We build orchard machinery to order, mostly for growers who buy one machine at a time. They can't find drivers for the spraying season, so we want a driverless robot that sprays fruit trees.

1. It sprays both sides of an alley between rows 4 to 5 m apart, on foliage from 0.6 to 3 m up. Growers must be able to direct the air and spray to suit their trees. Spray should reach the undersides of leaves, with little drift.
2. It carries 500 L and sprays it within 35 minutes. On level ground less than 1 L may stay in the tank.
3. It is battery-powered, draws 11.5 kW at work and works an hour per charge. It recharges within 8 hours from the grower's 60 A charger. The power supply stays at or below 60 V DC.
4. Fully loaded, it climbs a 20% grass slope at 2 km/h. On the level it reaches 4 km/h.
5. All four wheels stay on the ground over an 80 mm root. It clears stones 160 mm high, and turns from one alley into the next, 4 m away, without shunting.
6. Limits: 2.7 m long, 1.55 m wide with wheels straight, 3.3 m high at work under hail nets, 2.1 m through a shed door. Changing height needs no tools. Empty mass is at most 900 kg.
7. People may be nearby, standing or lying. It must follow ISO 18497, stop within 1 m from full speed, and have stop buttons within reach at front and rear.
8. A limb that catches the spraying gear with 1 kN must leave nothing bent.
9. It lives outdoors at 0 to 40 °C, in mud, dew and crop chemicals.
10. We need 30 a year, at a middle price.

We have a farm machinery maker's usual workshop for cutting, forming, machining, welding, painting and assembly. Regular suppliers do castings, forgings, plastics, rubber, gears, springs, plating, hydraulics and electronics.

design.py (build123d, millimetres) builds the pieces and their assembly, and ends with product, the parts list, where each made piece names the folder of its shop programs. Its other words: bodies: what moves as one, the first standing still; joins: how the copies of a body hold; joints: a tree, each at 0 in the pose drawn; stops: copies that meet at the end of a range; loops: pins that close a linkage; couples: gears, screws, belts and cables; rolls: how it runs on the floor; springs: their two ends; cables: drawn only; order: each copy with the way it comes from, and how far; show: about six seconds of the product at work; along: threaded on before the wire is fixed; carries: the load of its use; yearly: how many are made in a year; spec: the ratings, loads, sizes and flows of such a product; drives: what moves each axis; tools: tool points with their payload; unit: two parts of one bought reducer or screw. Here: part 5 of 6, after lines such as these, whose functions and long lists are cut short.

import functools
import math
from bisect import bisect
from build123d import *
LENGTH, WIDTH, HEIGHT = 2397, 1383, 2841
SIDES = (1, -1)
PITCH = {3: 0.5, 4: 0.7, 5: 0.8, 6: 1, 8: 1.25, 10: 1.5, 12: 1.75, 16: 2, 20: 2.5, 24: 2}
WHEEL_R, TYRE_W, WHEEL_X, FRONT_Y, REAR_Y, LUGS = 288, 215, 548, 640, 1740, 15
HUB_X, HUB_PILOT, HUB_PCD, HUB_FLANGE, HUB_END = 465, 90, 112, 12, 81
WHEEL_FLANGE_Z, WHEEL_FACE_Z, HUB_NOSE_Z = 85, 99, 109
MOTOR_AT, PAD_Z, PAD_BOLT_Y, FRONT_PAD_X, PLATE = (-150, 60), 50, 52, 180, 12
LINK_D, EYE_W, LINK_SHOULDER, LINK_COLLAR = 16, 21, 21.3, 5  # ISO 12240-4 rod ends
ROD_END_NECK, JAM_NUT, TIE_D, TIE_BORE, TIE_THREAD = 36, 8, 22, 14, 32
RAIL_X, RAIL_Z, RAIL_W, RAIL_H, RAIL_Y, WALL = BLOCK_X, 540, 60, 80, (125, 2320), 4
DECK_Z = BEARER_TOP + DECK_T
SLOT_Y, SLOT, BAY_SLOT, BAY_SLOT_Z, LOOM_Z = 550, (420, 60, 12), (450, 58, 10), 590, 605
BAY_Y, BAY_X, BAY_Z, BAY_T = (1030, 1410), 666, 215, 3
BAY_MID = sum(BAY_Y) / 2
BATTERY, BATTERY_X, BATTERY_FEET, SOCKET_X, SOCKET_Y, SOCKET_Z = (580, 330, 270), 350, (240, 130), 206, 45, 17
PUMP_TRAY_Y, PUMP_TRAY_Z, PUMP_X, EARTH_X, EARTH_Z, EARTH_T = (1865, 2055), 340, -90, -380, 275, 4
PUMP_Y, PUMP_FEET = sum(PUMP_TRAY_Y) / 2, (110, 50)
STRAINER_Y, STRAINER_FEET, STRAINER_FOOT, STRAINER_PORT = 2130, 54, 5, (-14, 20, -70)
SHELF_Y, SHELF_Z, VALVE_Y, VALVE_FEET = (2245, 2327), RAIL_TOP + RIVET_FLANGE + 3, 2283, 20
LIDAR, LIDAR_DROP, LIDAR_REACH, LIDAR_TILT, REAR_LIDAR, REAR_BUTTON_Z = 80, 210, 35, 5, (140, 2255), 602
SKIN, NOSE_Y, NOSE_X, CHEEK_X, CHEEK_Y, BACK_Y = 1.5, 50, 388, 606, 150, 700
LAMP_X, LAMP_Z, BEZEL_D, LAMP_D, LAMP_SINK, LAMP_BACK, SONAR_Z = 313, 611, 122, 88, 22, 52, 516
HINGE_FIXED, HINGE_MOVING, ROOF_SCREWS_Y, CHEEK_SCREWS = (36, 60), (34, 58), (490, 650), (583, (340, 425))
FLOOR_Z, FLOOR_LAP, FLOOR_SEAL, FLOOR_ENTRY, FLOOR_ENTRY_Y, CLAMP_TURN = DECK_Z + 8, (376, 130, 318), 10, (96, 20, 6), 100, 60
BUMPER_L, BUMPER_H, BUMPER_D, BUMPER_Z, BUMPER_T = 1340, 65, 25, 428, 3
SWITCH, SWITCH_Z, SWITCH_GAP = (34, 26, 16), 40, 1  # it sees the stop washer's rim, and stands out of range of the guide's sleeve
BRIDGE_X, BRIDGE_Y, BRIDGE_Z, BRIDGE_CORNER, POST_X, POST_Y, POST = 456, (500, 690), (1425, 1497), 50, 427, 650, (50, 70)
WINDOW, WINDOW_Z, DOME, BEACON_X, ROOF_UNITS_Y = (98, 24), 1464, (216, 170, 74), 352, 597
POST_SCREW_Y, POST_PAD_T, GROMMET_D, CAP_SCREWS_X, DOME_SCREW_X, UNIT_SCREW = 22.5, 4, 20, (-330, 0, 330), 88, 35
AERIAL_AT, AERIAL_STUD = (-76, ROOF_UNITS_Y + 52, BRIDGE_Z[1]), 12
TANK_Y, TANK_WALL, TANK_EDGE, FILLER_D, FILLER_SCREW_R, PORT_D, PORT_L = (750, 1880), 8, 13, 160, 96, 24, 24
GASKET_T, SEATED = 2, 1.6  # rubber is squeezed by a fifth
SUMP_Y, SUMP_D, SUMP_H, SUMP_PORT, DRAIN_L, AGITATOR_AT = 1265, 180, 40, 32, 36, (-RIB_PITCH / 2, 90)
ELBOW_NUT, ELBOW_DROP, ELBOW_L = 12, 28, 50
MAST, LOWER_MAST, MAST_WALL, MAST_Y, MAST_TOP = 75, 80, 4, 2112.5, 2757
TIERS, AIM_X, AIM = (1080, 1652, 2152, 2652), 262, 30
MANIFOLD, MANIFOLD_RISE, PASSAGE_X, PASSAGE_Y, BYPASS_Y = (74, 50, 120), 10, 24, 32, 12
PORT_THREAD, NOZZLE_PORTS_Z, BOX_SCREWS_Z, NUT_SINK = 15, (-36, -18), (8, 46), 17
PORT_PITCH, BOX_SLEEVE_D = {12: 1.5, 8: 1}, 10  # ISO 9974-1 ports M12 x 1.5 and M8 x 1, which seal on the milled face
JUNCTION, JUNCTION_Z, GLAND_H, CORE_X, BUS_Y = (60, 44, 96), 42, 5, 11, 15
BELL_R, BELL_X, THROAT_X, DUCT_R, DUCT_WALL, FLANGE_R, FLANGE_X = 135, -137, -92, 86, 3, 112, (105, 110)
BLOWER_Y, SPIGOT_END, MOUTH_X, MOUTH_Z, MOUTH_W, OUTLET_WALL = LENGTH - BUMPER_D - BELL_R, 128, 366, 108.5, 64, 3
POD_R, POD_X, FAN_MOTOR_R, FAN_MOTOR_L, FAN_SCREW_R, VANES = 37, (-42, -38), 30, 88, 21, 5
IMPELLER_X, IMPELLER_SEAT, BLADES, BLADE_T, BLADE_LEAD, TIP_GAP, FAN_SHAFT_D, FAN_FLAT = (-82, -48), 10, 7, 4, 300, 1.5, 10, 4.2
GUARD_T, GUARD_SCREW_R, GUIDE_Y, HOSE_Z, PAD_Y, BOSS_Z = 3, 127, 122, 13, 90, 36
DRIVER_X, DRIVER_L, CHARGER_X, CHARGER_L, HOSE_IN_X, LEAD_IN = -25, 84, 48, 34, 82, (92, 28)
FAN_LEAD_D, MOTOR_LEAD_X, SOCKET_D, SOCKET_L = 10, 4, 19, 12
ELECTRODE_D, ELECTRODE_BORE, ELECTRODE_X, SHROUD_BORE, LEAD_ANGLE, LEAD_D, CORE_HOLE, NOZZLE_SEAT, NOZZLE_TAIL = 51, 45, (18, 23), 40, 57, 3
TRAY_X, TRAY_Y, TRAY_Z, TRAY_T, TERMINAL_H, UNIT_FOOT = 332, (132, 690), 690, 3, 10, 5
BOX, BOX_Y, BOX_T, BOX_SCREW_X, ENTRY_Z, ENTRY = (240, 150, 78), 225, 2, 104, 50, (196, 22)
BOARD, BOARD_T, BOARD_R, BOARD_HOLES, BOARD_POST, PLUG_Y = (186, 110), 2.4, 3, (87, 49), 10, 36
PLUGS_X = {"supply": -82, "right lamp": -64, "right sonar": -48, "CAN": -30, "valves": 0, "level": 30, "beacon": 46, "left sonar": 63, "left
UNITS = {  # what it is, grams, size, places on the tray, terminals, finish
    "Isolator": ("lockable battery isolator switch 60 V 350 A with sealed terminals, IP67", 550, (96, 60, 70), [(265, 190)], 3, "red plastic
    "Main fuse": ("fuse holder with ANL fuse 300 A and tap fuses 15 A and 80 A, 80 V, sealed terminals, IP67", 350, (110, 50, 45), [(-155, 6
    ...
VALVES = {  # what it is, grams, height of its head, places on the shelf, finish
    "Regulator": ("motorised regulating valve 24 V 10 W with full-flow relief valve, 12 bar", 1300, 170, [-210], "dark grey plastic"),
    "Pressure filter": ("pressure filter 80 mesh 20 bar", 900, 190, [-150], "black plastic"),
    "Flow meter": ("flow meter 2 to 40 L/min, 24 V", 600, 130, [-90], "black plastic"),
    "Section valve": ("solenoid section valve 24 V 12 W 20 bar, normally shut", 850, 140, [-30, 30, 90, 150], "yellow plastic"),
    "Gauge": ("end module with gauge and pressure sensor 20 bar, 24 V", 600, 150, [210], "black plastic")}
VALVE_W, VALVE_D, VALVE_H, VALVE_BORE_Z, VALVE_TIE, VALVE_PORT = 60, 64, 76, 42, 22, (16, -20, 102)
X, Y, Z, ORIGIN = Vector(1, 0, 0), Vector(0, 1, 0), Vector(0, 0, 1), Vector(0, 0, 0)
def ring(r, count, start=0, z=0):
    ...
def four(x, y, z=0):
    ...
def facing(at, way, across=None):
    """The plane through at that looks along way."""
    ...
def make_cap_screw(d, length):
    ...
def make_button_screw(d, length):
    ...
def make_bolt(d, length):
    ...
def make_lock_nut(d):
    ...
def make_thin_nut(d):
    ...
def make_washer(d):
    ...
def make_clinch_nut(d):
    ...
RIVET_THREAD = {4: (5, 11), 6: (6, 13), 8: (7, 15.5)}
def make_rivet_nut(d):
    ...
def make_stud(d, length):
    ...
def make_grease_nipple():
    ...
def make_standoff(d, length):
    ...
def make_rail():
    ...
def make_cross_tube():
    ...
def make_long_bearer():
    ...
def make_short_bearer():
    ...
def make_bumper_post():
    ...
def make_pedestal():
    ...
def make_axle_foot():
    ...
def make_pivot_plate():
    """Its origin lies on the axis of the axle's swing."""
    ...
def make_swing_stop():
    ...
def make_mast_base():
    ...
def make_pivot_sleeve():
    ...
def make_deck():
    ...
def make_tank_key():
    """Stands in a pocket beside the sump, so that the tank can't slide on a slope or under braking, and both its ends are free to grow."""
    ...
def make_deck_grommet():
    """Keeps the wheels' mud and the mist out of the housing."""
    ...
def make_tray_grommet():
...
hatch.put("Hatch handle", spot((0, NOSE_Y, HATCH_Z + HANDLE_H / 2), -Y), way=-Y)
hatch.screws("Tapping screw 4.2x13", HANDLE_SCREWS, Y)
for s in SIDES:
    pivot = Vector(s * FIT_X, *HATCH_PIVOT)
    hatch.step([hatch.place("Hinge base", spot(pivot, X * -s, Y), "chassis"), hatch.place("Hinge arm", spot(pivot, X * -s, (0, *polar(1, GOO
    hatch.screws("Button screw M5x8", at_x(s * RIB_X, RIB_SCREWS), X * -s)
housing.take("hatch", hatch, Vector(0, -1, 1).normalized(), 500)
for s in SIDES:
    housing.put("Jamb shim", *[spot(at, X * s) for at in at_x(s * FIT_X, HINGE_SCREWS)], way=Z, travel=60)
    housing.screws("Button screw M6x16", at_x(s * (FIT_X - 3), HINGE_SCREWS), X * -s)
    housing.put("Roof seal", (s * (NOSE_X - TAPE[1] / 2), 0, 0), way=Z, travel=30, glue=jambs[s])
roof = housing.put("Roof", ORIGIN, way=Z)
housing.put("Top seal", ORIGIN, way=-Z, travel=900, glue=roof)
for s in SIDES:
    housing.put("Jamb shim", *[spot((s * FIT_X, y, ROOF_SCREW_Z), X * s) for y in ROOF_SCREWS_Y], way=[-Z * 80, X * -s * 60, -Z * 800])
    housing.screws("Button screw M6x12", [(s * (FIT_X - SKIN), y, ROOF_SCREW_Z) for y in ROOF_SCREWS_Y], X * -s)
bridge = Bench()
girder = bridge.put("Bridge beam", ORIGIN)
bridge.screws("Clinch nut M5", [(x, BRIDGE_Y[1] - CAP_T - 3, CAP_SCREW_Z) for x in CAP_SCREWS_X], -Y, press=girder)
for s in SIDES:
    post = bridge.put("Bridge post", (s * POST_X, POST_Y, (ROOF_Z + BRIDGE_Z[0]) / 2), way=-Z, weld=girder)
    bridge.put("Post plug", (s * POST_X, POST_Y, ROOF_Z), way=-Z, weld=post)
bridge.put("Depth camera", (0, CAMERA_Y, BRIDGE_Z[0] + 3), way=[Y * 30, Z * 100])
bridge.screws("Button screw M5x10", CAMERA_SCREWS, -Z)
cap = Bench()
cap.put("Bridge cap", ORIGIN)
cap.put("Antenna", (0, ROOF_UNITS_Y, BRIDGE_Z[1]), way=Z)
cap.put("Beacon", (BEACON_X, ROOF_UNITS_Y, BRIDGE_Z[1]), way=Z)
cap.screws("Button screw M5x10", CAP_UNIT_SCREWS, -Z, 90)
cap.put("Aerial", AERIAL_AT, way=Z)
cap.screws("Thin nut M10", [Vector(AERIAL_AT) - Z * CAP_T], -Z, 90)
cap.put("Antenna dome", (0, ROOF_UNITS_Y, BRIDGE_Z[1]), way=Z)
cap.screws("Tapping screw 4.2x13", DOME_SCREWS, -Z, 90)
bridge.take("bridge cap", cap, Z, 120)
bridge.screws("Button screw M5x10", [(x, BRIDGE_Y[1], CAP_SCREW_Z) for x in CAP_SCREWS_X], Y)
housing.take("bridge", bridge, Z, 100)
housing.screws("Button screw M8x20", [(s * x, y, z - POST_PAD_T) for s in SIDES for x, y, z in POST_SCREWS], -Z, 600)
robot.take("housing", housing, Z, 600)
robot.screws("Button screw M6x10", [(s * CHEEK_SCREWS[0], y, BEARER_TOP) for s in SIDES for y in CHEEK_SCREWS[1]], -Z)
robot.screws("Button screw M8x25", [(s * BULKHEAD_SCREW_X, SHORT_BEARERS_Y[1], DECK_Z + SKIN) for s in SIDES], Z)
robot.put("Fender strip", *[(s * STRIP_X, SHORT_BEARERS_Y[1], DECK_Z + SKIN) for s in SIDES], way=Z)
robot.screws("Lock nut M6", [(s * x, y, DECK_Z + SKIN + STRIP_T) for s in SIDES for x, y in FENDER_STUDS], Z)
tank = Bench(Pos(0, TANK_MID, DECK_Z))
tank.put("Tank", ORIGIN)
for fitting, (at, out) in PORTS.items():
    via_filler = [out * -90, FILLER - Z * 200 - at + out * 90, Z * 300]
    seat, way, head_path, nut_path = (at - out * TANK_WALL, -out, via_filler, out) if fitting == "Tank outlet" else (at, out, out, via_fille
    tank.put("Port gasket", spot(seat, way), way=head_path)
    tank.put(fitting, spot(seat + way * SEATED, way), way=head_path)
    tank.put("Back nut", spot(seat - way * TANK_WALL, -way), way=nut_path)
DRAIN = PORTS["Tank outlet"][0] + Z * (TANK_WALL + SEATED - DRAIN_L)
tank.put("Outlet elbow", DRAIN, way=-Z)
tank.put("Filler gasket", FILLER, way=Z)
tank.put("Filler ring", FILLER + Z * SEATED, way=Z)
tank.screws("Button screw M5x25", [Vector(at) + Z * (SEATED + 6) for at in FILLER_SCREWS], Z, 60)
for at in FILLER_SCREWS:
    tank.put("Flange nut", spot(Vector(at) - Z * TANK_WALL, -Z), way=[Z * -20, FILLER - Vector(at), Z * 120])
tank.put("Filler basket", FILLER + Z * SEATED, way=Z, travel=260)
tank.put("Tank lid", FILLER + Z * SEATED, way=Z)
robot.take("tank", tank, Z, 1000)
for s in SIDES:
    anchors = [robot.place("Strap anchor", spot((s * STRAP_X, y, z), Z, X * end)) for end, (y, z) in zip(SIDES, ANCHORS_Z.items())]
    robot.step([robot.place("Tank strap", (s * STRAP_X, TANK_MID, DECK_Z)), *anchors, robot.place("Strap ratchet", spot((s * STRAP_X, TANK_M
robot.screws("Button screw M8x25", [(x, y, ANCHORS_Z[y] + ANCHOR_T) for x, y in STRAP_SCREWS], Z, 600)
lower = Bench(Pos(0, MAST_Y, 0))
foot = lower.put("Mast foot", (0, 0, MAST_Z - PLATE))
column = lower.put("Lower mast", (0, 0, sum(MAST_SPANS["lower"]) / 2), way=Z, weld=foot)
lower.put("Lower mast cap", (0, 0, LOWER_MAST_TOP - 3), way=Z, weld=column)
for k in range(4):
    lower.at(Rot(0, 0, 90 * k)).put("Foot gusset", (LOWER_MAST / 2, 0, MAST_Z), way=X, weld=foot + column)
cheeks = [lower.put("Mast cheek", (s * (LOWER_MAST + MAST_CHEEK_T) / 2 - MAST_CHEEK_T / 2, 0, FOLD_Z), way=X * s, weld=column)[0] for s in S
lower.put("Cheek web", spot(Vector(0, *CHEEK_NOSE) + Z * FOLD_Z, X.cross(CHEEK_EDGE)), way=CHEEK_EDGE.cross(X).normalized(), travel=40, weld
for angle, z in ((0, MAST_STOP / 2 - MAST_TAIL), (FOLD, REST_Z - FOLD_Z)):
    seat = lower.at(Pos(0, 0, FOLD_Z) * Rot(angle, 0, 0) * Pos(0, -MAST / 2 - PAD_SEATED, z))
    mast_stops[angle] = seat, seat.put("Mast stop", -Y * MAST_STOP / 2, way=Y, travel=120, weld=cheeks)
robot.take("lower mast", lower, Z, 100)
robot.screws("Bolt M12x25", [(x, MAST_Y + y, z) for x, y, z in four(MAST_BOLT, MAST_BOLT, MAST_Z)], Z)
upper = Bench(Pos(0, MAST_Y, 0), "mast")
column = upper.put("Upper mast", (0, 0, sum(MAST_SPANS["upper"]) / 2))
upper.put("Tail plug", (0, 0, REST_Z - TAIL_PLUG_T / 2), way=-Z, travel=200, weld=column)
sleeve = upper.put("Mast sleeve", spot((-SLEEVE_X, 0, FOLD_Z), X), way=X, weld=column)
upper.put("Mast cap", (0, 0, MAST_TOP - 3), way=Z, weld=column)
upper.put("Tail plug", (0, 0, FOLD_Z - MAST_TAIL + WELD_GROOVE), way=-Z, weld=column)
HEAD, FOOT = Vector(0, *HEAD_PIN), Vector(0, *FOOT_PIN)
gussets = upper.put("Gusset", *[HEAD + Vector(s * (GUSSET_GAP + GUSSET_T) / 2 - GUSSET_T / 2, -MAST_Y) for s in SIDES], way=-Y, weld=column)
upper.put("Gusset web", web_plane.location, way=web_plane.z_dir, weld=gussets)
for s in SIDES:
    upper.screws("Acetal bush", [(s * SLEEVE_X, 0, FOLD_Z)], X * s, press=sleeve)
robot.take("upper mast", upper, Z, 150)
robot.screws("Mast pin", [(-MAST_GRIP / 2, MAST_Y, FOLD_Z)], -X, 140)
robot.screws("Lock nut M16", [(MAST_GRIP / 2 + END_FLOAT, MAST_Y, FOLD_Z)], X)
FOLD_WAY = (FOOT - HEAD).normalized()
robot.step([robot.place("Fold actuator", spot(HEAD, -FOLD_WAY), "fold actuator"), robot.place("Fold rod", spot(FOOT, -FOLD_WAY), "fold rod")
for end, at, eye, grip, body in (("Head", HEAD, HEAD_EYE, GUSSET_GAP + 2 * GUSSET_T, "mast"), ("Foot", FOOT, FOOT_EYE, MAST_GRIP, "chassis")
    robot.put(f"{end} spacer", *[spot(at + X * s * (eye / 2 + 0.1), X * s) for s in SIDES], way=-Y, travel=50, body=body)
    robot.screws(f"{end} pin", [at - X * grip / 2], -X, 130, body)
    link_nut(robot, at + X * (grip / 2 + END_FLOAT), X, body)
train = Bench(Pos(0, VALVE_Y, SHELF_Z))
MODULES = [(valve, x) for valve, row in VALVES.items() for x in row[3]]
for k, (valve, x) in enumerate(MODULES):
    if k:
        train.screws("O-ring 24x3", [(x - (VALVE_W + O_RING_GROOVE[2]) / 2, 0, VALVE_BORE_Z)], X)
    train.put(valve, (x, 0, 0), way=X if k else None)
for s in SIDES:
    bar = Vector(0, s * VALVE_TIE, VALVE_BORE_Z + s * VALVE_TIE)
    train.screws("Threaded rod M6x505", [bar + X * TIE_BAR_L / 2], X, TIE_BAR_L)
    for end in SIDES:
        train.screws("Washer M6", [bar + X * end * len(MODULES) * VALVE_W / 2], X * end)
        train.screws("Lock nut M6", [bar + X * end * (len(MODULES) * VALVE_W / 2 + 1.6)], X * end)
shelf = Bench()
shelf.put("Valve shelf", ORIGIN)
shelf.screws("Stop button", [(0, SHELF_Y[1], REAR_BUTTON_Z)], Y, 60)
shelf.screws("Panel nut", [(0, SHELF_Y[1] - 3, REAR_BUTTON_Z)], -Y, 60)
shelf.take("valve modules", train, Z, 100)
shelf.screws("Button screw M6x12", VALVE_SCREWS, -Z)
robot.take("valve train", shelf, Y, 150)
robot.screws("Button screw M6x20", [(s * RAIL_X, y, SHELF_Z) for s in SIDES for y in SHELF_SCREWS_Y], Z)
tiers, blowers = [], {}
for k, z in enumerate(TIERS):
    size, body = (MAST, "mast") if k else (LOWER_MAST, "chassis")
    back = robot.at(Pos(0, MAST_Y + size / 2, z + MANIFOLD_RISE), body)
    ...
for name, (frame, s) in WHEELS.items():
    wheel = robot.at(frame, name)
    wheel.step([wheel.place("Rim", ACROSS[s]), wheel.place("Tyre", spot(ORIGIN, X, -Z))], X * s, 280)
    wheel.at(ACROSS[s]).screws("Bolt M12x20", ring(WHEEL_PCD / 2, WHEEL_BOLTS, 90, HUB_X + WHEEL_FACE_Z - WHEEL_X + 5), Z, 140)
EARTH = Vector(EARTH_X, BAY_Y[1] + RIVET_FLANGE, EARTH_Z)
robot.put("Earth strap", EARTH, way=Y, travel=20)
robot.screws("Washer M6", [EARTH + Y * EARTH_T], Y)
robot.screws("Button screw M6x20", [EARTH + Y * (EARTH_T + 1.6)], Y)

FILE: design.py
# ---------------------------------------------------------------- cables and hoses
#
# 51 V: two batteries -> isolator -> 300 A fuse -> contactor -> distributor, with single cores of 35 mm2 (12 thick) and 50 mm2 (14 thick),
#   for 125 C. It carries 227 A at work (fans 157, traction 40, pump 20, controls 10), 281 A uphill on low batteries, and 315 A for
#   the seconds of the traction's peak, which the fuse bears. The charge socket (60 A, 16 mm2), behind the hatch, hangs on the 80 A tap.
#   The distributor fuses these cables, each with both poles and a CAN pair: two traction controllers (33 A, 50 A peak), each with
#   cables to its motor and encoder; pump (20 A); steering actuator (10 A). The brake chopper hangs on it too.
#   Its 200 A fuse feeds the mast's trunk: two single cores of 50 mm2, and a lead with CAN and earth. Eight fans draw 1 kW each,
#   157 A in all and 173 A on low batteries, and start one after another. The junction boxes fuse each fan driver (25 A) with its
#   high-voltage module, and the fold actuator (7.5 A); each of these leads holds both poles and a CAN pair.
# 24 V, 25 A: converter on the 15 A tap ahead of the contactor -> 4 mm2 -> fuse block -> safety relay (5 A, 1 mm2), spray board
#   (7.5 A, 1 mm2) and 12 V converter (7.5 A, 1.5 mm2).
#   The relay feeds both lidars and both brake coils (1 A each), which the computer can also drop through it.
#   The board switches four section valves (0.5 A each), the regulator, two lamps (0.6 A each) and the beacon (0.4 A),
#   and reads both sonars, tank level, flow and pressure. One loom of eleven cores serves the valve train, and loops from plug to plug.
# 12 V, 10 A: converter -> computer, whose limited ports feed and read satellite receiver, both cameras and radio; it reads both lidars,
#   and talks to the batteries' management. A coaxial lead runs from the radio up the right post to its aerial.
# Stop: three buttons, two switches on each bumper, the radio, and the safety outputs of both sonars and both lidars open the
#   safety relay. It cuts the brake coils itself, takes the torque off both controllers, and drops the contactor, which cuts
#   every drive and the high voltage. The motors then feed the bus until they have slowed, with 1.8 kJ at most, and the chopper,
#   which lives on that bus, holds it at 60 V. From 1.33 m/s the robot stands within 0.7 m; the front lidar's field reaches 1.5 m,
#   and 0.3 m past each side. It backs at half that speed, behind a field of 0.8 m. With something in its field it may only creep,
#   at 0.08 m/s; from that speed it stops on the level within 17 mm of either bumper's 21. A plug in the charge socket holds the relay open too.
#   On a fall steeper than 5%, and before its crest, the computer drives at 1.8 km/h, and on the fall the safety relay stops the robot at 2.
#   There it may not creep either, but stands while anything is in its field.
# Earth: the high-voltage modules return through the trunk's earth lead to the screw of the earth strap, and so does the
#   liquid, through the level sensor's steel body.
# Hoses stand in this list too; their clamps, the plugs at the cables' ends and the ties along the looms aren't drawn

cables = []


def run(d, *stretches, finish="black rubber"):
    """Each stretch is a bench and the corners of a way that is fast to it; between stretches the cable hangs free."""
    through = []
    for bench, *corners in stretches:
        points = [Vector(c) for c in corners]
        ways = [(b - a).normalized() for a, b in zip(points, points[1:])]
        stations = [(points[0], ways[0])]
        for k, (come, go) in enumerate(zip(ways, ways[1:]), 1):
            lead = 3.4 * d * math.tan(math.radians(come.get_angle(go) / 2))
            stations += [(points[k] - come * lead, come), (points[k] + go * lead, go)]
        stations.append((points[-1], ways[-1]))
        through += [[bench.body, list(bench.point(at)), list(bench.way(way))] for at, way in stations]
    cables.append({"d": d, "finish": finish, "through": through})


def terminal(unit, k, copy=0):
    return Vector(*UNITS[unit][3][copy], TRAY_Z + TERMINAL_H) + Vector(unit_terminals(unit)[k])


def rise(at, z):
    return [Vector(at), Vector(*tuple(at)[:2], z)]


def fall(at, z):
    return rise(at, z)[::-1]


def plug(name, z):
    """From a plug of the spray board out through the cable entry, and up to z."""
    x, level = PLUGS_X[name], TRAY_Z + ENTRY_Z - 10
    return [(x, BOX_Y + PLUG_Y, TRAY_Z + BOARD_POST + BOARD_T + 3), (x, BOX_Y + PLUG_Y, level), *rise((x, BOX_Y + BOX[1] / 2 + 32, level), z)]


def loom(x, z):
    """Down through tray and deck, to run aft between the rails."""
    return fall((x, SLOT_Y + 10, LOOM_Z), z)


POWER, SIGNAL, TRUNK, HOSE, EARTHING = "orange rubber", "dark grey rubber", "light grey rubber", "light grey rubber", "green rubber"
for d, finish, z, one, other in (
        (14, POWER, 1045, ("Isolator", 0), ("Main fuse", 0)), (14, POWER, 825, ("Main fuse", 1), ("Contactor", 1)), (14, POWER, 830, ("Contactor", 2), ("Distributor", 3)),
        (8, POWER, 1010, ("Charge socket", 0), ("Main fuse", 3)), (8, POWER, 1025, ("Charge socket", 1), ("Distributor", 11)),
        (6, POWER, 935, ("Main fuse", 2), ("Converter 24 V", 0)), (6, POWER, 790, ("Distributor", 10), ("Converter 24 V", 2)), (14, POWER, 985, ("Distributor", 14), ("Brake chopper", 0)),
        (16, POWER, 950, ("Distributor", 2), ("Traction controller", 0, 0)), (16, POWER, 885, ("Distributor", 8), ("Traction controller", 3, 1)),
        (10, SIGNAL, 822, ("Converter 24 V", 1), ("Fuse block", 2)), (7, SIGNAL, 790, ("Fuse block", 3), ("Converter 12 V", 1)), (5, SIGNAL, 965, ("Fuse block", 1), ("Safety relay", 6)),
        (7, SIGNAL, 812, ("Converter 12 V", 0), ("Computer", 9)), (5, SIGNAL, 795, ("Computer", 8), ("Distributor", 4)), (5, SIGNAL, 825, ("Radio", 1), ("Computer", 7)),
        (5, SIGNAL, 840, ("Radio", 0), ("Safety relay", 5)), (5, SIGNAL, 925, ("Safety relay", 4), ("Contactor", 0)), (5, SIGNAL, 850, ("Safety relay", 7), ("Computer", 10)),
        (5, SIGNAL, 800, ("Safety relay", 12), ("Traction controller", 3, 0)), (5, SIGNAL, 938, ("Safety relay", 13), ("Traction controller", 2, 1)),
        (5, SIGNAL, 780, ("Charge socket", 2), ("Safety relay", 19))):
    run(d, (robot, *rise(terminal(*one), z), *fall(terminal(*other), z)), finish=finish)
run(5, (robot, *plug("supply", 915), *fall(terminal("Fuse block", 0), 915)), finish=SIGNAL)
run(5, (robot, *plug("CAN", 800), *fall(terminal("Computer", 3), 800)), finish=SIGNAL)

for k, s in enumerate(SIDES):
    level = BAY_Z + BAY_T + BATTERY[2] + SOCKET_Z
    for d, finish, start, z, lane, y in ((12, POWER, ("Isolator", 2 - k), 900 - 40 * k, 122, BAY_MID - SOCKET_Y), (12, POWER, ("Distributor", 1 - k), 850 + 18 * k, 138, BAY_MID + SOCKET_Y),
                                         (5, SIGNAL, ("Computer", 6 - 5 * k), 810, 180, BAY_MID)):
        run(d, (robot, *rise(terminal(*start), z), *loom(s * lane, z), *fall((s * lane, y, level), LOOM_Z), (s * (BATTERY_X + SOCKET_X), y, level)), finish=finish)
    switch = Vector(s * (RAIL_X - 17), RAIL_Y[0] + RAIL_H + SWITCH[2] / 2, BUMPER_Z + SWITCH_Z)
    run(5, (robot, *rise(terminal("Safety relay", 3 - 2 * k), 842), *fall((s * 200, SLOT_Y - 20, 510), 842), (s * 200, switch.Y, switch.Z), switch), finish=SIGNAL)
    back, inward = (Vector(s * v.X, v.Y, v.Z) for v in (BUTTON_AT - BUTTON_WAY * 49, -BUTTON_WAY))
    run(5, (robot, back, *rise(back + inward * 40, 976), *fall(terminal("Safety relay", 2 - 2 * k), 976)), finish=SIGNAL)
    run(5, (robot, *plug(f"{HAND[s]} lamp", 805), *fall((s * 36, FLOOR_ENTRY_Y, LAMP_Z), 805), (s * (LAMP_X - 90), 86, LAMP_Z), (s * (LAMP_X - 39.5), 86, LAMP_Z)), finish=SIGNAL)
    for start, x, z in ((plug(f"{HAND[s]} sonar", 815), 24, SONAR_Z + 4), (rise(terminal("Safety relay", 8 + k), 828), 12, SONAR_Z - 4)):
        run(5, (robot, *start, *fall((s * x, FLOOR_ENTRY_Y, z), start[-1].Z), (s * LAMP_X, FLOOR_ENTRY_Y + 4, z), (s * LAMP_X, NOSE_Y + 32, z)), finish=SIGNAL)
run(5, (robot, *rise(terminal("Computer", 5), 835), *fall((0, FLOOR_ENTRY_Y, SONAR_Z), 835), (0, NOSE_Y + 32, SONAR_Z)), finish=SIGNAL)
for start, x, z, end in ((rise(terminal("Computer", 0), 988), -POST_X - 4, BRIDGE_Z[0] + 30, fall((0, ROOF_UNITS_Y, BRIDGE_Z[1]), BRIDGE_Z[0] + 30)),
                         (rise(terminal("Computer", 2), 1000), -POST_X + 4, BRIDGE_Z[0] + 22, [(0, BRIDGE_Y[0] + 75, WINDOW_Z), (0, CAMERA_FACE + 40, WINDOW_Z)]),
                         (plug("beacon", 988), POST_X, BRIDGE_Z[0] + 30, fall((BEACON_X, ROOF_UNITS_Y, BRIDGE_Z[1]), BRIDGE_Z[0] + 30))):
    run(5, (robot, *start, *rise((x, POST_Y, start[-1].Z), z), *end), finish=SIGNAL)
run(3, (robot, *rise(terminal("Radio", 2), 1015), *rise((-POST_X, POST_Y + 4.8, 1015), BRIDGE_Z[0] + 16), *fall(Vector(AERIAL_AT) - Z * AERIAL_STUD, BRIDGE_Z[0] + 16)))

for k, (d, finish, lane, end) in enumerate(((14, POWER, 100, Vector(106, 0, 90)), (5, SIGNAL, 155, Vector(144, 0, 90)), (5, SIGNAL, 200, Vector(244, 0, 58)))):
    end, z = end + Vector(0, *MOTOR_AT), 880 + 12 * k
    sources = (("Traction controller", k + 1, 0), ("Traction controller", k, 1)) if k < 2 else (("Safety relay", 14), ("Safety relay", 15))  # motor, encoder, brake
    run(d, (robot, *rise(terminal(*sources[0]), z), *loom(lane, z), (lane, REAR_Y + end.Y - 90, LOOM_Z), *fall(rear.point(end), 520)), finish=finish)
    run(d, (robot, *rise(terminal(*sources[1]), 825), *fall((lane - 12, SLOT_Y - 20, 570), 825), (lane - 12, SLOT_Y - 90, 570)),
        (front, end + Vector(0, -70, 55), *fall(end, end.Z + 55)), finish=finish)
ram = front.at(spot(ANCHOR, Z, STEER_WAY), "steering actuator")
run(8, (robot, *rise(terminal("Distributor", 5), 800), *loom(80, 800), (80, FRONT_Y + 130, LOOM_Z)), (ram, (64, -62, 60), (64, -62, 44)), finish=POWER)
run(12, (robot, *rise(terminal("Distributor", 6), 915), *loom(PUMP_X - 70, 915), *fall(PUMP_AT + Vector(-70, 0, 184), LOOM_Z)), finish=POWER)
for k, s in enumerate(SIDES):  # each lidar's data and its safety outputs
    (nose, nose_lead), (tail, tail_lead) = ([scanner.point(LIDAR_SEAT.from_local_coords((8 * s, -LIDAR / 2 - out, 25))) for out in (0, 22)] for scanner in SCANNERS)
    start, z = ((("Computer", 11), 788), (("Safety relay", 16), 775))[k]
    run(5, (robot, *rise(terminal(*start), z), *fall((nose.X, SLOT_Y - 20, LOOM_Z), z), *fall(nose_lead, LOOM_Z), nose), finish=SIGNAL)
    start, z, lane = ((("Computer", 4), 800, 111), (("Safety relay", 10), 862, 167))[k]
    run(5, (robot, *rise(terminal(*start), z), *loom(lane, z), (lane, PUMP_Y, LOOM_Z), (tail.X, MAST_Y + 80, LOOM_Z), (tail.X, MAST_Y + 80, 400), tail_lead, tail), finish=SIGNAL)
    switch, lane, z = Vector(s * (RAIL_X - 17), LENGTH - RAIL_Y[0] - RAIL_H - SWITCH[2] / 2, BUMPER_Z + SWITCH_Z), (190, -149)[k], 895 - 40 * k
    run(5, (robot, *rise(terminal("Safety relay", 18 - k), z), *loom(lane, z), *fall((lane, switch.Y, switch.Z), LOOM_Z), switch), finish=SIGNAL)
REAR_BUTTON = Vector(0, SHELF_Y[1] - 52, REAR_BUTTON_Z)
run(5, (robot, *rise(terminal("Safety relay", 11), 874), *loom(-90, 874), (-90, BAY_Y[1] + 100, LOOM_Z), (-128, PUMP_Y, LOOM_Z), (-128, VALVE_Y - 33, LOOM_Z), REAR_BUTTON - Y * 25, REAR_BUTTON), finish=SIGNAL)
LEVEL_END, JET_END = Vector(0, SUMP_Y - SUMP_PORT, DECK_Z - SUMP_H - SEATED - 46), Vector(AGITATOR_AT[0], TANK_Y[1] + SEATED + 42, DECK_Z + AGITATOR_AT[1])
run(5, (robot, *plug("level", 858), *loom(-35, 858), *rise((-35, LEVEL_END.Y - 60, LOOM_Z), 540), *fall(LEVEL_END, 540)), finish=SIGNAL)
LUG = EARTH + Y * (EARTH_T + 2)
run(5, (robot, *rise(terminal("Distributor", 13), 905), *loom(-55, 905), *rise((-55, BAY_Y[1] + 30, LOOM_Z), EARTH_Z), LUG + X * 40, LUG + X * 6), finish=EARTHING)
run(4, (robot, LEVEL_END + Vector(-13, 0, 15), LEVEL_END + Vector(-35, 0, 15), *rise((-35, BAY_Y[1] + 55, LEVEL_END.Z + 15), 480), *fall(LUG + Z * 6, 480)), finish=EARTHING)
heads = [Vector(x, VALVE_Y + 12, SHELF_Z + VALVES[name][2]) for name, x in MODULES if name != "Pressure filter"]
run(7, (robot, *plug("valves", 870), *loom(-200, 870), *rise((-200, VALVE_Y - 100, LOOM_Z), 770), (-260, VALVE_Y - 40, 850), *fall(heads[0] - X * 8, 850)), finish=SIGNAL)
for one, other in zip(heads, heads[1:]):
    run(5, (robot, *rise(one + X * 8, 835), *fall(other - X * 8, 835)), finish=SIGNAL)

def valve_port(name, copy=0, side=0):
    return Vector(VALVES[name][3][copy] + side * VALVE_PORT[0], VALVE_Y + VALVE_PORT[1], SHELF_Z + VALVE_PORT[2])


# Spray runs from the sump through strainer and pump to the regulator, whose relief valve lies ahead of all that can clog or shut; the surplus
# stirs the tank. The rest passes filter and flow meter to four section valves: on each side the three lower tiers, and the top tier
suction = [STRAINER_AT + Vector(STRAINER_PORT[0], s * STRAINER_PORT[1], STRAINER_PORT[2]) for s in SIDES]
ELBOW_END = tank.point(DRAIN + Vector(0, ELBOW_L, ELBOW_NUT - ELBOW_DROP))
run(28, (robot, ELBOW_END, ELBOW_END + Y * 160, (105, PUMP_TRAY_Y[0], 500), suction[0] - X * 205, suction[0]))
run(28, (robot, suction[1], suction[1] - X * 105, PUMP_AT + Vector(255, 0, 92), PUMP_AT + Vector(152, 0, 92)))
run(20, (robot, *rise(PUMP_AT + Vector(80, 0, 190), 830), *fall(valve_port("Regulator", 0, -1), 830)))
run(16, (robot, *rise(valve_port("Regulator", 0, 1), 792), JET_END + Y * 90, JET_END))

# Trunk and hoses climb behind the mast. At its hinge each makes a loop that is held only at its two ends, and straightens as the mast folds:
# a trunk core is 665 long there, for a way of 615 round the folded mast's tail, and a hose 600 for 545
END, GLAND_END = MANIFOLD[2] / 2 + 22, JUNCTION[2] / 2 + GLAND_H
GLAND = Vector(0, MANIFOLD[1] + JUNCTION[1] / 2, JUNCTION_Z)
TRUNK_LOOP, HOSE_LOOP = 140, 132


def loop(d, at, start, end, reach):
    """The two halves of a free loop as it hangs on the upright mast, reach out to the rear, between the heights start of the first tier and end of the second."""
    turn = Z * 3.6 * d
    low, high = at + Z * start + turn, at + Z * end - turn
    return [low - turn, low, low + Y * reach, low + Y * reach + turn], [high + Y * reach - turn, high + Y * reach, high, high + turn]


def climb(d, k, at, start, end, reach, finish):
    """From tier k to the next, between the heights start and end of each."""
    low, high = ([at + Z * start, at + Z * (start + 20)], [at + Z * (end - 10), at + Z * end]) if k else loop(d, at, start, end, reach)
    run(d, (tiers[k], *low), (tiers[k + 1], *high), finish=finish)


for d, stud, lane, z, gland in ((14, 7, 35, 918, GLAND + X * CORE_X), (14, 9, 52, 890, GLAND - X * CORE_X), (7, 12, 66, 874, GLAND + Y * BUS_Y)):
    foot = tiers[0].point(gland - Z * GLAND_END)
    run(d, (robot, *rise(terminal("Distributor", stud), 810 + lane), *loom(lane, 810 + lane), (lane, PUMP_Y - 5, LOOM_Z), (lane, MAST_Y - 108, 780), (lane + 75, MAST_Y - 8, 840), (lane + 65, foot.Y, z),
            *fall(foot, z + 50)), finish=POWER if d > 7 else SIGNAL)
    for k in range(3):
        climb(d, k, gland, GLAND_END, -GLAND_END, TRUNK_LOOP + GLAND.Y - gland.Y, TRUNK)
for s, (low_section, top_section) in zip(SIDES, ((3, 2), (0, 1))):
    passage, bypass, top = Vector(s * PASSAGE_X, PASSAGE_Y), Vector(s * PASSAGE_X, BYPASS_Y), TIERS[3] - TIERS[1]
    run(12, (robot, *rise(valve_port("Section valve", low_section), 790), *fall(tiers[0].point(passage - Z * END), 900)), finish=HOSE)
    for k in range(2):
        climb(12, k, passage, END, -END, HOSE_LOOP, HOSE)
    low, high = loop(12, bypass, END + 20, -END - 20, HOSE_LOOP)
    run(12, (robot, *rise(valve_port("Section valve", top_section), 770), tiers[0].point(bypass - Z * 230), *map(tiers[0].point, low[1:])),
        (tiers[1], *high[:-1], bypass + Z * (TIERS[2] - TIERS[1] + 150), passage + Z * (top - 200), passage + Z * (top - END)), finish=HOSE)
jack = robot.at(spot(HEAD, -FOLD_WAY), "fold actuator")
run(6, (tiers[2], GLAND + X * (JUNCTION[0] / 2), GLAND + X * 58, GLAND + Vector(58, 0, -150), (58, -110, -135)), (jack, (26, 0, -150), (26, 0, -170)), finish=TRUNK)

# A blower's lead and two hoses hang in loops behind the junction box, which are held only at their two ends and straighten as it is aimed
FAN_LEAD_SAG, HOSE_BOW, BOW_X = 20, 50, (45, 68)
for k, s, bench, *_ in blowers.values():
    mast, guide = robot.at(body=tiers[k].body), Vector(0, BLOWER_Y + GUIDE_Y, TIERS[k])
    gland = tiers[k].point((s * 18, MANIFOLD[1] + JUNCTION[1] + 12, GLAND.Z))
    run(FAN_LEAD_D, (mast, gland, (gland.X, guide.Y, gland.Z), *[guide + Vector(x, 0, -FAN_LEAD_SAG) for x in (gland.X, s * 55)]),
        (bench, (GUARD_X - 6, GUIDE_Y, 0), (BELL_X + 18, GUIDE_Y, 0), (DRIVER_X - DRIVER_L / 2 - 12, PAD_Y + 14, 0), (DRIVER_X - DRIVER_L / 2, PAD_Y + 14, 0)))
    run(FAN_LEAD_D, (bench, (MOTOR_LEAD_X, PAD_Y - SOCKET_L, 0), (MOTOR_LEAD_X, FAN_MOTOR_R, 0)))
    run(4, (bench, (DRIVER_X + DRIVER_L / 2, PAD_Y + 11, 0), (CHARGER_X - CHARGER_L / 2, PAD_Y + 11, 0)))
    for up in SIDES:
        port = tiers[k].point((s * PASSAGE_X, MANIFOLD[1] + 16, NOZZLE_PORTS_Z[s * up > 0]))
        run(6, (mast, port, port + Y * 50, *[guide + Vector(x, 0, up * HOSE_BOW) * s for x in BOW_X]),
            (bench, (GUARD_X - 6, GUIDE_Y, up * HOSE_Z), (HOSE_IN_X, GUIDE_Y, up * HOSE_Z), (HOSE_IN_X, 52, up * HOSE_Z), (140, 40, up * 30),
             (260, 0, up * MOUTH_Z), (MOUTH_X + NOZZLE_SEAT - NOZZLE_TAIL, 0, up * MOUTH_Z)))
        run(LEAD_D, (bench, (CHARGER_X + CHARGER_L / 2, PAD_Y + 11, up * 24), (LEAD_IN[0], PAD_Y + 11, up * LEAD_IN[1]), (LEAD_IN[0], 56, up * LEAD_IN[1]), (140, 48, up * 38),
                (260, 12, up * MOUTH_Z), *[Vector(MOUTH_X + x, *LEAD_AT) + Z * up * MOUTH_Z for x in (-30, ELECTRODE_X[0])]), finish="red plastic")


# ---------------------------------------------------------------- materials and bought parts

def made(material, finish, *pieces):
    return {piece: {"folder": piece.lower().replace(" ", "_"), "material": material, "finish": finish} for piece in pieces}


def bought(name, finish, grams, *threads, **more):
    return {"bought": name, "finish": finish, "grams": grams, **({"threads": [t for group in threads for t in group]} if threads else {}), **more}


def tapped(spots, way, d, depth, pitch=None, male=False):
    return [{"male": male, "d": d, "pitch": pitch or PITCH[d], "from": list(Vector(at)), "to": list(Vector(at) + Vector(way) * depth)} for at in spots]


def male(at, way, d, length, pitch=None):
    return tapped([at], way, d, length, pitch, True)


BLACK, WHITE, BLUE, PALE, GRAPHITE = "#26292b paint", "white paint", "#0a5fc4 paint", "#c9ccce paint", "#2b2f31 plastic"
FRONT_AXLE = "steering transaxle with 51 V 1.5 kW brushless motor, encoder, 24 V spring brake of 6 N m, 120:1 reduction gearbox, differential and constant-velocity joints"
REAR_AXLE = "transaxle with 51 V 1.5 kW brushless motor, encoder, 24 V spring brake of 6 N m, 120:1 reduction gearbox and differential"
STEERING = "linear actuator 51 V 500 W, 4000 N at 45 mm/s, 6000 N peak, 190 mm stroke, self-locking lead screw, limit switches, CAN driver and position sensor"
FOLDING = "linear actuator 51 V 250 W, 6000 N at 12 mm/s, 12 kN at rest, 305 mm stroke, self-locking lead screw, limit switches, CAN driver and position sensor"
FAN_MOTOR, BEARING, WHEEL = "sealed brushless motor 51 V 850 W 9000 rpm with Hall sensors", "tapered roller bearing 32009, 45 x 75 x 20", "wheel with traction tyre 23 x 8.50-12"
HINGE, LAMP, CAMERA = "torque hinge 15 N m", "LED headlamp 24 V 15 W, IP67", "camera 12 V 2 W in M22 barrel, IP67"
STRAP = "ratchet lashing strap 35 mm, 10 kN, tensioned to 1.5 kN, with bolt-on anchors"
NOZZLE = "hollow-cone nozzle with winged cap nut, ceramic tip and anti-drip valve, 1 L/min at 8 bar, M10 body for 6 mm hose"
AXLE_NUT = male((0, 0, HUB_NOSE_Z - 2), Z, 20, 32)
BARREL = male(ORIGIN, -Z, 22, 17, 1.5)
TANK_PORT = male(ORIGIN, -Z, PORT_D, PORT_L)
STANDARDS = {"Cap screw": "ISO4762", "Button screw": "ISO7380", "Bolt": "ISO4017", "Pan screw": "ISO7045", "Tapping screw": "TAPPING", "Set screw": "ISO4026",
             "Lock nut": "ISO7040", "Thin nut": "ISO4035", "Washer": "ISO7089", "Clinch nut": "CLINCH", "Standoff": "STANDOFF", "Stud": "STUD", "Threaded rod": "ROD"}

pieces = {
    **made("mild steel S235", BLACK, "Rail", "Cross tube", "Long bearer", "Short bearer", "Bumper post", "Pedestal", "Axle foot", "Pivot plate", "Swing stop", "Mast base", "Pivot sleeve",
           "Deck", "Bay wall", "Bay floor", "Door bar", "Pump tray", "Swing beam", "Beam leg", "Anchor plate", "Tie rod", "Valve shelf", "Lidar bracket", "Tank key", "Swing sleeve"),
    **made("mild steel S235", WHITE, "Post pad"),
    **made("mild steel S235", "zinc steel", "Stop washer"),
    **made("structural steel S355", BLACK, "Knuckle web", "Knuckle ear", "Left steering arm", "Right steering arm", "Left tier arm", "Right tier arm", "Left carrier", "Right carrier", "Arm rib"),
    **made("structural steel S355", PALE, "Lower mast", "Lower mast cap", "Mast foot", "Foot gusset", "Mast cheek", "Cheek web", "Mast stop"),
    **made("steel C45", "zinc steel", "Hub housing", "Hub", "Bearing spacer"),
    **made("alloy steel 42CrMo4", "zinc steel", "Kingpin", "Swing pin", "Link pin", "Head pin", "Foot pin"),
    **made("phosphor bronze", "bronze", "Bronze bush", "Swing bush"),
    **made("acetal (POM)", "black plastic", "Acetal bush", "Head spacer", "Foot spacer", "Aim shim"),
    **made("acetal (POM)", "white plastic", "Button bezel"),
    **made("steel DC01", WHITE, "Left cheek front", "Right cheek front", "Left cheek side", "Right cheek side", "Front panel", "Nose floor", "Jamb", "Bulkhead", "Vent hood"),
    **made("steel DC01", BLUE, "Roof"),
    **made("steel DC01", BLACK, "Left fender", "Right fender"),
    **made("steel DC01", "#3b4042 paint", "Battery door"),
    **made("mild steel S235", "#e01f1f paint", "Bumper", "Rear bumper", "Bumper boss"),
    **made("stainless steel 304", "stainless steel", "Bumper rod", "Bumper spring", "Fender strip", "Lamp clamp", "Mast pin", "Manifold sleeve"),
    **made("stainless steel 304", BLACK, "Guard", "Aim pivot", "Clamp ring"),
    **made("brass C360", "brass", "Electrode"),
    **made("aluminium 5052-H32", BLUE, "Hatch", "Hatch rib"),
    **made("aluminium 5052-H32", WHITE, "Bridge beam", "Bridge cap", "Post plug"),
    **made("aluminium 6061-T6", WHITE, "Bridge post"),
    **made("aluminium 6061-T6", "#8d9296 paint", "Lamp bezel"),
    **made("aluminium 6061-T6", PALE, "Upper mast", "Mast cap", "Tail plug", "Mast sleeve", "Gusset", "Gusset web"),
    **made("aluminium 5052-H32", BLACK, "Cage"),
    **made("aluminium 6061-T6", "aluminium", "Lower arm sleeve", "Upper arm sleeve"),
    **made("PP", "#b4b8ba plastic", "Manifold"),
    **made("aluminium 5052-H32", "aluminium", "Equipment tray", "Control box", "Control lid"),
    **made("PA6-GF30", GRAPHITE, "Fan duct", "Impeller", "Tail cone"),
    **made("PBT-GF30", GRAPHITE, "Nozzle holder"),
    **made("PA12", GRAPHITE, "Hatch handle"),
    **made("PA12", WHITE, "Antenna dome"),
    **made("HDPE", "#1f5fb4 plastic", "Tank"),
    **made("HDPE", GRAPHITE, "Outlet"),
    **made("rubber EPDM", "black rubber", "Filler gasket"),
    **made("foam", "black rubber", "Lid gasket"),
    **made("FR4", "green", "Spray board"),
    "Front axle case": bought(FRONT_AXLE, BLACK, 27000),
    "Front motor": bought(FRONT_AXLE, BLACK, 9500),
    "Front brake": bought(FRONT_AXLE, "dark grey paint", 2600),
    "Front half shaft": bought(FRONT_AXLE, "blackened steel", 2000),
    "Stub shaft": bought(FRONT_AXLE, "blackened steel", 1800, AXLE_NUT),
    "Rear axle case": bought(REAR_AXLE, BLACK, 26000, *[tapped([facing((s * HUB_X, 0, 0), X * s).from_local_coords(c) for c in ring(HUB_PCD / 2, 4, 45)], X * -s, 10, 14) for s in SIDES]),
    "Rear motor": bought(REAR_AXLE, BLACK, 9500),
    "Rear brake": bought(REAR_AXLE, "dark grey paint", 2600),
    "Rear half shaft": bought(REAR_AXLE, "blackened steel", 2900, AXLE_NUT),
    "Bearing cup": bought(BEARING, "steel", 120),
    "Bearing cone": bought(BEARING, "steel", 220),
    "Hub seal": bought("shaft seal 55 x 75 x 8, DIN 3760", "black rubber", 25, material="rubber NBR"),
    "Rim": bought(WHEEL, "#aeb3b6 paint", 7500),
    "Tyre": bought(WHEEL, "black rubber", 11000, material="rubber NR"),
    "Rod end": bought("rod end 16 mm with M16 stud, ISO 12240-4", "zinc steel", 200, male((25, 0, 0), X, 16, 45)),
    "Steering actuator": bought(STEERING, "dark grey paint", 4800),
    "Steering rod": bought(STEERING, "stainless steel", 800),
    "Fold actuator": bought(FOLDING, PALE, 3600),
    "Fold rod": bought(FOLDING, "stainless steel", 700),
    "Battery": bought("lithium iron phosphate battery 51 V 7 kWh with management, protection and thermistors, IP67", "dark grey paint", 65000, tapped(four(*BATTERY_FEET), Z, 8, 18)),
    "Hinge base": bought(HINGE, "stainless steel", 110),
    "Hinge arm": bought(HINGE, "stainless steel", 110, tapped([(r, 0, HINGE_T) for r in HINGE_MOVING], Z, 5, HINGE_T)),
    "Hatch buffer": {"bought": "FOOT 10x3"},
    "Headlamp": bought(LAMP, "#3a3f42 paint", 330, tapped([(0, 0, LAMP_BACK)], -Z, 8, 14)),
    "Headlamp lens": bought(LAMP, "white plastic", 40, material="PC"),
    "Sonar": bought("ultrasonic safety sensor 24 V, 2.5 m, with range and safety outputs, in M22 barrel, IP67", "black plastic", 45, BARREL),
    "Front camera": bought(CAMERA, "dark grey plastic", 50, BARREL),
    "Camera window": bought(CAMERA, "white plastic", 2, material="PC"),
    "Panel nut": bought("panel nut M22 x 1.5", "black plastic", 4, tapped([ORIGIN], Z, 22, 6, 1.5)),
    "Stop button": bought("emergency stop button 22 mm, two contacts 24 V, IP67", "red plastic", 70, BARREL),
    "Bumper switch": bought("inductive safety switch 24 V, range 4 mm, surely on at 3.2 and off at 6, IP67", "yellow plastic", 40),
    "Door knob": bought("wing knob with M8 stud", "black plastic", 30, male(ORIGIN, -Z, 8, 14)),
    "Depth camera": bought("depth camera 12 V 4 W, IP65", "black plastic", 180, tapped([(s * UNIT_SCREW, 0, 0) for s in SIDES], Z, 5, 10)),
    "Antenna": bought("RTK satellite receiver with antenna, 12 V 3 W", "white plastic", 480, tapped([(s * UNIT_SCREW, 0, 0) for s in SIDES], Z, 5, 11)),
    "Aerial": bought("stub aerial 915 MHz with sealed M10 panel mount and coaxial lead, IP67", "black plastic", 30, male(ORIGIN, -Z, 10, AERIAL_STUD)),
    "Beacon": bought("LED beacon 24 V 9 W, IP66", "#e01414 plastic", 380, tapped([(s * UNIT_SCREW, 0, 0) for s in SIDES], Z, 5, 11)),
    "Lidar": bought("safety laser scanner 24 V 6 W for outdoors, IP67", "yellow plastic", 800, tapped([(s * LIDAR_SCREW_X, 0, 0) for s in SIDES], Z, 5, 10)),
    "Filler ring": bought("tank filler ring 160 mm", "#174a94 plastic", 260, male((0, 0, 16), Z, 180, 30, 6), material="PP"),
    "Filler basket": bought("tank filler basket 150 mm", "white plastic", 180, material="PP"),
    "Tank lid": bought("vented screw lid with seal, for a 160 mm filler", "#174a94 plastic", 380, tapped([(0, 0, 16)], Z, 180, 30, 6), material="PP"),
    "Tank outlet": bought("flanged tank outlet M24 x 2", "black plastic", 20, male(ORIGIN, -Z, PORT_D, DRAIN_L), material="PP"),
    "Outlet elbow": bought("hose elbow with swivel nut M24 x 2 and captive FKM seal, for 20 mm hose", "black plastic", 20, tapped([ORIGIN], Z, PORT_D, ELBOW_NUT), material="PP"),
    "Agitator": bought("jet agitator M24 x 2", "black plastic", 50, TANK_PORT, material="PP"),
    "Level sensor": bought("hydrostatic level sensor 24 V, M24 x 2", "stainless steel", 190, TANK_PORT),
    "Pump": bought("diaphragm pump 28 L/min 15 bar with 51 V 1 kW brushless motor and CAN driver", "#c8501e paint", 15000, tapped(four(*PUMP_FEET), Z, 8, 18)),
    "Strainer": bought("suction strainer 50 mesh with drain and shut-off valve", "black plastic", 700, material="PP"),
    "Hose fitting": bought("push-in fitting M12 x 1.5 with captive FKM face seal, ISO 9974-2, for 12 mm hose", "stainless steel", 22, male(ORIGIN, -Z, 12, 12, PORT_PITCH[12])),
    "Port plug": bought("screw plug M12 x 1.5 with captive FKM face seal, ISO 9974-4", "stainless steel", 14, male(ORIGIN, -Z, 12, 12, PORT_PITCH[12])),
    "Tube fitting": bought("push-in fitting M8 x 1 with captive FKM face seal, ISO 9974-2, for 6 mm hose", "stainless steel", 8, male(ORIGIN, -Z, 8, 10, PORT_PITCH[8])),
    "Junction box": bought("fused junction box 80 V 250 A with CAN tap, IP67", "#b4b8ba plastic", 480),
    "Fan motor": bought(FAN_MOTOR, "aluminium", 850, tapped(round_x(POD_X[1], FAN_SCREW_R, MOTOR_ANGLES), X, 4, 9), tapped([(MOTOR_END, 0, 0)], -X, 4, 9)),
    "Fan rotor": bought(FAN_MOTOR, "steel", 380, male((IMPELLER_X[0] + 0.1, 0, 0), -X, 8, 14)),
    "Fan driver": bought("potted brushless motor driver 51 V 30 A with CAN and finned aluminium heat sink, IP67", BLACK, 280),
    "Charger": bought("potted high-voltage module 51 V to 10-20 kV, 2 W, current limited", "black plastic", 80),
    "Nozzle": bought(NOZZLE, "dark grey plastic", 9, male(ORIGIN, -Z, 10, 13), male((0, 0, 3), Z, 12, 7, 1), material="acetal (POM)"),
    "Nozzle cap": bought(NOZZLE, "dark grey plastic", 4, tapped([(0, 0, 3.5)], Z, 12, 6.5, 1), material="acetal (POM)"),
    "Potting": bought("epoxy potting compound, 20 kV/mm", "black plastic", 12, material="resin"),
    "Port gasket": bought("flat seal 24 x 36 x 2", "black rubber", 1, material="rubber EPDM"),
    "Back nut": bought("back nut M24 x 2", "black plastic", 8, tapped([ORIGIN], Z, PORT_D, 12), material="PP"),
    "Flange nut": bought("flanged lock nut M5, DIN 6926", "stainless steel", 2, tapped([ORIGIN], Z, 5, 7)),
    "Tank strap": bought(STRAP, "black fabric", 170, material="fabric"),
    "Strap anchor": bought(STRAP, "zinc steel", 100),
    "Strap ratchet": bought(STRAP, "zinc steel", 520),
    "Earth strap": bought("conductive rubber earthing strap 25 x 4 with copper core", "black rubber", 70, material="rubber NR"),
    "Stop pad": bought("self-adhesive rubber buffer 70 x 25 x 3, 90 Shore A", "black rubber", 6, material="rubber NBR"),
    "Side seal": bought("self-adhesive hollow sealing strip 10 x 8", "black rubber", 25, material="rubber EPDM"),
    "Top seal": bought("self-adhesive hollow lip seal 28 x 8", "black rubber", 60, material="rubber EPDM"),
    "Roof seal": bought("self-adhesive foam tape 6 x 3", "black rubber", 2, material="foam"),
    "Floor seal": bought("self-adhesive hollow sealing strip 10 x 10, mitred", "black rubber", 90, material="rubber EPDM"),
    "Sill seal": bought("self-adhesive foam tape 10 x 3", "black rubber", 4, material="foam"),
    "O-ring 24x3": {"bought": "ORING 24x3", "material": "rubber FKM", "finish": "black rubber"},
    "Bearing shim": bought("shim rings 45 x 55, DIN 988, a pack of 0.1 to 1 mm", "steel", 6),
    "Jamb shim": bought("shim washers 6.4 x 18, a pack of 0.5 and 1 mm", "stainless steel", 4),
    "Kingpin shim": bought("shim rings 20 x 38, a pack of 0.1 to 1 mm", "steel", 13),
    "Swing shim": bought("shim rings 25 x 44, a pack of 0.1 to 1 mm", "steel", 16),
    "Grease nipple": bought("grease nipple M6 x 1, DIN 71412 A", "zinc steel", 3, male(ORIGIN, -Z, 6, 5)),
    **{f"Rivet nut M{d}": bought(f"rivet nut M{d}, flat head, for walls of 3 to 5 mm", "stainless steel", d - 2, tapped([(0, 0, -start)], -Z, d, end - start)) for d, (start, end) in RIVET_THREAD.items()},
    **{name: bought("rubber edge guard for sheet, joined to a frame", "black rubber", 60, material="rubber EPDM") for name in ("Tray grommet", "Bay grommet")},
    "Deck grommet": bought("split membrane cable entry plate, IP54", "black rubber", 120, material="rubber EPDM"),
    "Floor grommet": bought("split membrane cable entry plate for seven cables, IP54", "black rubber", 15, material="rubber EPDM"),
    "Grommet": bought("rubber grommet for a 20 mm hole", "black rubber", 3, material="rubber EPDM"),
    "Cable entry": bought("membrane cable entry plate, IP65", "black rubber", 40, material="TPE"),
    **{name: bought(row[0], row[5], row[1]) for name, row in UNITS.items()},
    **{name: bought(row[0], row[4], row[1], tapped([(0, s * VALVE_FEET, 0) for s in SIDES], Z, 6, 13)) for name, row in VALVES.items()},

    **{name: {"bought": f"{STANDARDS[kind]} {size}", "material": "stainless steel 304", "finish": "black paint" if kind in ("Tapping screw", "Cap screw") else "stainless steel"}
       for name in places for kind, _, size in [name.rpartition(" ")] if kind in STANDARDS}}
pieces["Tie rod"]["threads"] = [t for s in SIDES for t in tapped([(s * TIE_L / 2, 0, 0)], X * -s, LINK_D, TIE_THREAD)]


def copies(name, piece):
    return [place * piece for place in places[name]]


def hinge(name, on, moves, at, axis, **more):
    return {"name": name, "type": "hinge", "on": on, "moves": moves, "at": list(at), "axis": list(axis), **more}


def slide(name, on, moves, at, axis, ends, **more):
    return {"name": name, "type": "slide", "on": on, "moves": moves, "at": list(at), "axis": list(axis), "range": ends, **more}


if __name__ == "__main__":
    assembly = Compound(children=[
        *copies("Cross tube", make_cross_tube()),  # Cross tube
        *copies("Rail", make_rail()),  # Rail
        *copies("Long bearer", make_long_bearer()),  # Long bearer
        *copies("Short bearer", make_short_bearer()),  # Short bearer
        *copies("Mast base", make_mast_base()),  # Mast base
        *copies("Pivot plate", make_pivot_plate()),  # Pivot plate
        *copies("Bumper post", make_bumper_post()),  # Bumper post
        *copies("Pivot sleeve", make_pivot_sleeve()),  # Pivot sleeve
        *copies("Swing stop", make_swing_stop()),  # Swing stop
        *copies("Pedestal", make_pedestal()),  # Pedestal
        *copies("Axle foot", make_axle_foot()),  # Axle foot
        *copies("Pump tray", make_pump_tray()),  # Pump tray
        *copies("Bay wall", make_bay_wall()),  # Bay wall
        *copies("Bay floor", make_bay_floor()),  # Bay floor
        *copies("Clinch nut M6", make_clinch_nut(6)),  # Clinch nut M6
        *copies("Door bar", make_door_bar()),  # Door bar
        *copies("Deck", make_deck()),  # Deck
        *copies("Tank key", make_tank_key()),  # Tank key
        *copies("Rivet nut M8", make_rivet_nut(8)),  # Rivet nut M8
        *copies("Rivet nut M6", make_rivet_nut(6)),  # Rivet nut M6
        *copies("Deck grommet", make_deck_grommet()),  # Deck grommet
        *copies("Bay grommet", make_bay_grommet()),  # Bay grommet
        *copies("Acetal bush", make_acetal_bush()),  # Acetal bush
        *copies("Bumper switch", make_bumper_switch()),  # Bumper switch
        *copies("Cap screw M4x20", make_cap_screw(4, 20)),  # Cap screw M4x20
        *copies("Rear axle case", make_rear_axle_case()),  # Rear axle case
        *copies("Rear motor", make_traction_motor()),  # Rear motor
        *copies("Rear brake", make_traction_brake()),  # Rear brake
        *copies("Rear half shaft", make_rear_half_shaft()),  # Rear half shaft
        *copies("Hub housing", make_hub_housing()),  # Hub housing
        *copies("Bearing cup", make_bearing_cup()),  # Bearing cup
        *copies("Bearing cone", make_bearing_cone()),  # Bearing cone
        *copies("Bearing spacer", make_bearing_spacer()),  # Bearing spacer
        *copies("Bearing shim", make_bearing_shim()),  # Bearing shim
        *copies("Hub seal", make_hub_seal()),  # Hub seal
        *copies("Cap screw M10x25", make_cap_screw(10, 25)),  # Cap screw M10x25
        *copies("Hub", make_hub()),  # Hub
        *copies("Washer M20", make_washer(20)),  # Washer M20
        *copies("Lock nut M20", make_lock_nut(20)),  # Lock nut M20
        *copies("Bolt M12x30", make_bolt(12, 30)),  # Bolt M12x30
        *copies("Front axle case", make_front_axle_case()),  # Front axle case
        *copies("Front motor", make_traction_motor()),  # Front motor
        *copies("Front brake", make_traction_brake()),  # Front brake
        *copies("Front half shaft", make_front_half_shaft()),  # Front half shaft
        *copies("Stub shaft", make_stub_shaft()),  # Stub shaft
        *copies("Bronze bush", make_bronze_bush()),  # Bronze bush
        *copies("Knuckle web", make_knuckle_web()),  # Knuckle web
        *copies("Left steering arm", make_left_steering_arm()),  # Left steering arm
        *copies("Knuckle ear", make_knuckle_ear()),  # Knuckle ear
        *copies("Kingpin shim", make_kingpin_shim()),  # Kingpin shim
        *copies("Grease nipple", make_grease_nipple()),  # Grease nipple
        *copies("Kingpin", make_kingpin()),  # Kingpin
        *copies("Cap screw M6x16", make_cap_screw(6, 16)),  # Cap screw M6x16
        *copies("Right steering arm", make_right_steering_arm()),  # Right steering arm
        *copies("Tie rod", make_tie_rod()),  # Tie rod
        *copies("Thin nut M16", make_thin_nut(16)),  # Thin nut M16
        *copies("Rod end", make_rod_end()),  # Rod end
        *copies("Link pin", make_link_pin()),  # Link pin
        *copies("Washer M12", make_washer(12)),  # Washer M12
        *copies("Lock nut M12", make_lock_nut(12)),  # Lock nut M12
        *copies("Steering actuator", make_steering_actuator()),  # Steering actuator
        *copies("Steering rod", make_steering_rod()),  # Steering rod
        *copies("Swing beam", make_swing_beam()),  # Swing beam
        *copies("Swing sleeve", make_swing_sleeve()),  # Swing sleeve
        *copies("Swing bush", make_swing_bush()),  # Swing bush
        *copies("Swing shim", make_swing_shim()),  # Swing shim
        *copies("Beam leg", make_beam_leg()),  # Beam leg
        *copies("Anchor plate", make_anchor_plate()),  # Anchor plate
        *copies("Swing pin", make_swing_pin()),  # Swing pin
        *copies("Lock nut M16", make_lock_nut(16)),  # Lock nut M16
        *copies("Pump", make_pump()),  # Pump
        *copies("Button screw M8x16", make_button_screw(8, 16)),  # Button screw M8x16
        *copies("Strainer", make_strainer()),  # Strainer
        *copies("Button screw M6x12", make_button_screw(6, 12)),  # Button screw M6x12
        *copies("Battery", make_battery()),  # Battery
        *copies("Battery door", make_battery_door()),  # Battery door
        *copies("Button screw M6x10", make_button_screw(6, 10)),  # Button screw M6x10
        *copies("Door knob", make_door_knob()),  # Door knob
        *copies("Left fender", make_left_fender()),  # Left fender
        *copies("Stud M6x16", make_stud(6, 16)),  # Stud M6x16
        *copies("Fender strip", make_fender_strip()),  # Fender strip
        *copies("Button screw M6x20", make_button_screw(6, 20)),  # Button screw M6x20
        *copies("Right fender", make_right_fender()),  # Right fender
        *copies("Equipment tray", make_equipment_tray()),  # Equipment tray
        *copies("Clinch nut M5", make_clinch_nut(5)),  # Clinch nut M5
        *copies("Tray grommet", make_tray_grommet()),  # Tray grommet
        *copies("Isolator", make_unit("Isolator")),  # Isolator
        *copies("Main fuse", make_unit("Main fuse")),  # Main fuse
        *copies("Contactor", make_unit("Contactor")),  # Contactor
        *copies("Distributor", make_unit("Distributor")),  # Distributor
        *copies("Converter 24 V", make_unit("Converter 24 V")),  # Converter 24 V
        *copies("Fuse block", make_unit("Fuse block")),  # Fuse block
        *copies("Brake chopper", make_unit("Brake chopper")),  # Brake chopper
        *copies("Converter 12 V", make_unit("Converter 12 V")),  # Converter 12 V
        *copies("Traction controller", make_unit("Traction controller")),  # Traction controller
        *copies("Computer", make_unit("Computer")),  # Computer
        *copies("Safety relay", make_unit("Safety relay")),  # Safety relay
        *copies("Charge socket", make_unit("Charge socket")),  # Charge socket
        *copies("Radio", make_unit("Radio")),  # Radio
        *copies("Button screw M5x12", make_button_screw(5, 12)),  # Button screw M5x12
        *copies("Control box", make_control_box()),  # Control box
        *copies("Standoff M3x10", make_standoff(3, 10)),  # Standoff M3x10
        *copies("Clinch nut M4", make_clinch_nut(4)),  # Clinch nut M4
        *copies("Cable entry", make_cable_entry()),  # Cable entry
        *copies("Spray board", make_spray_board()),  # Spray board
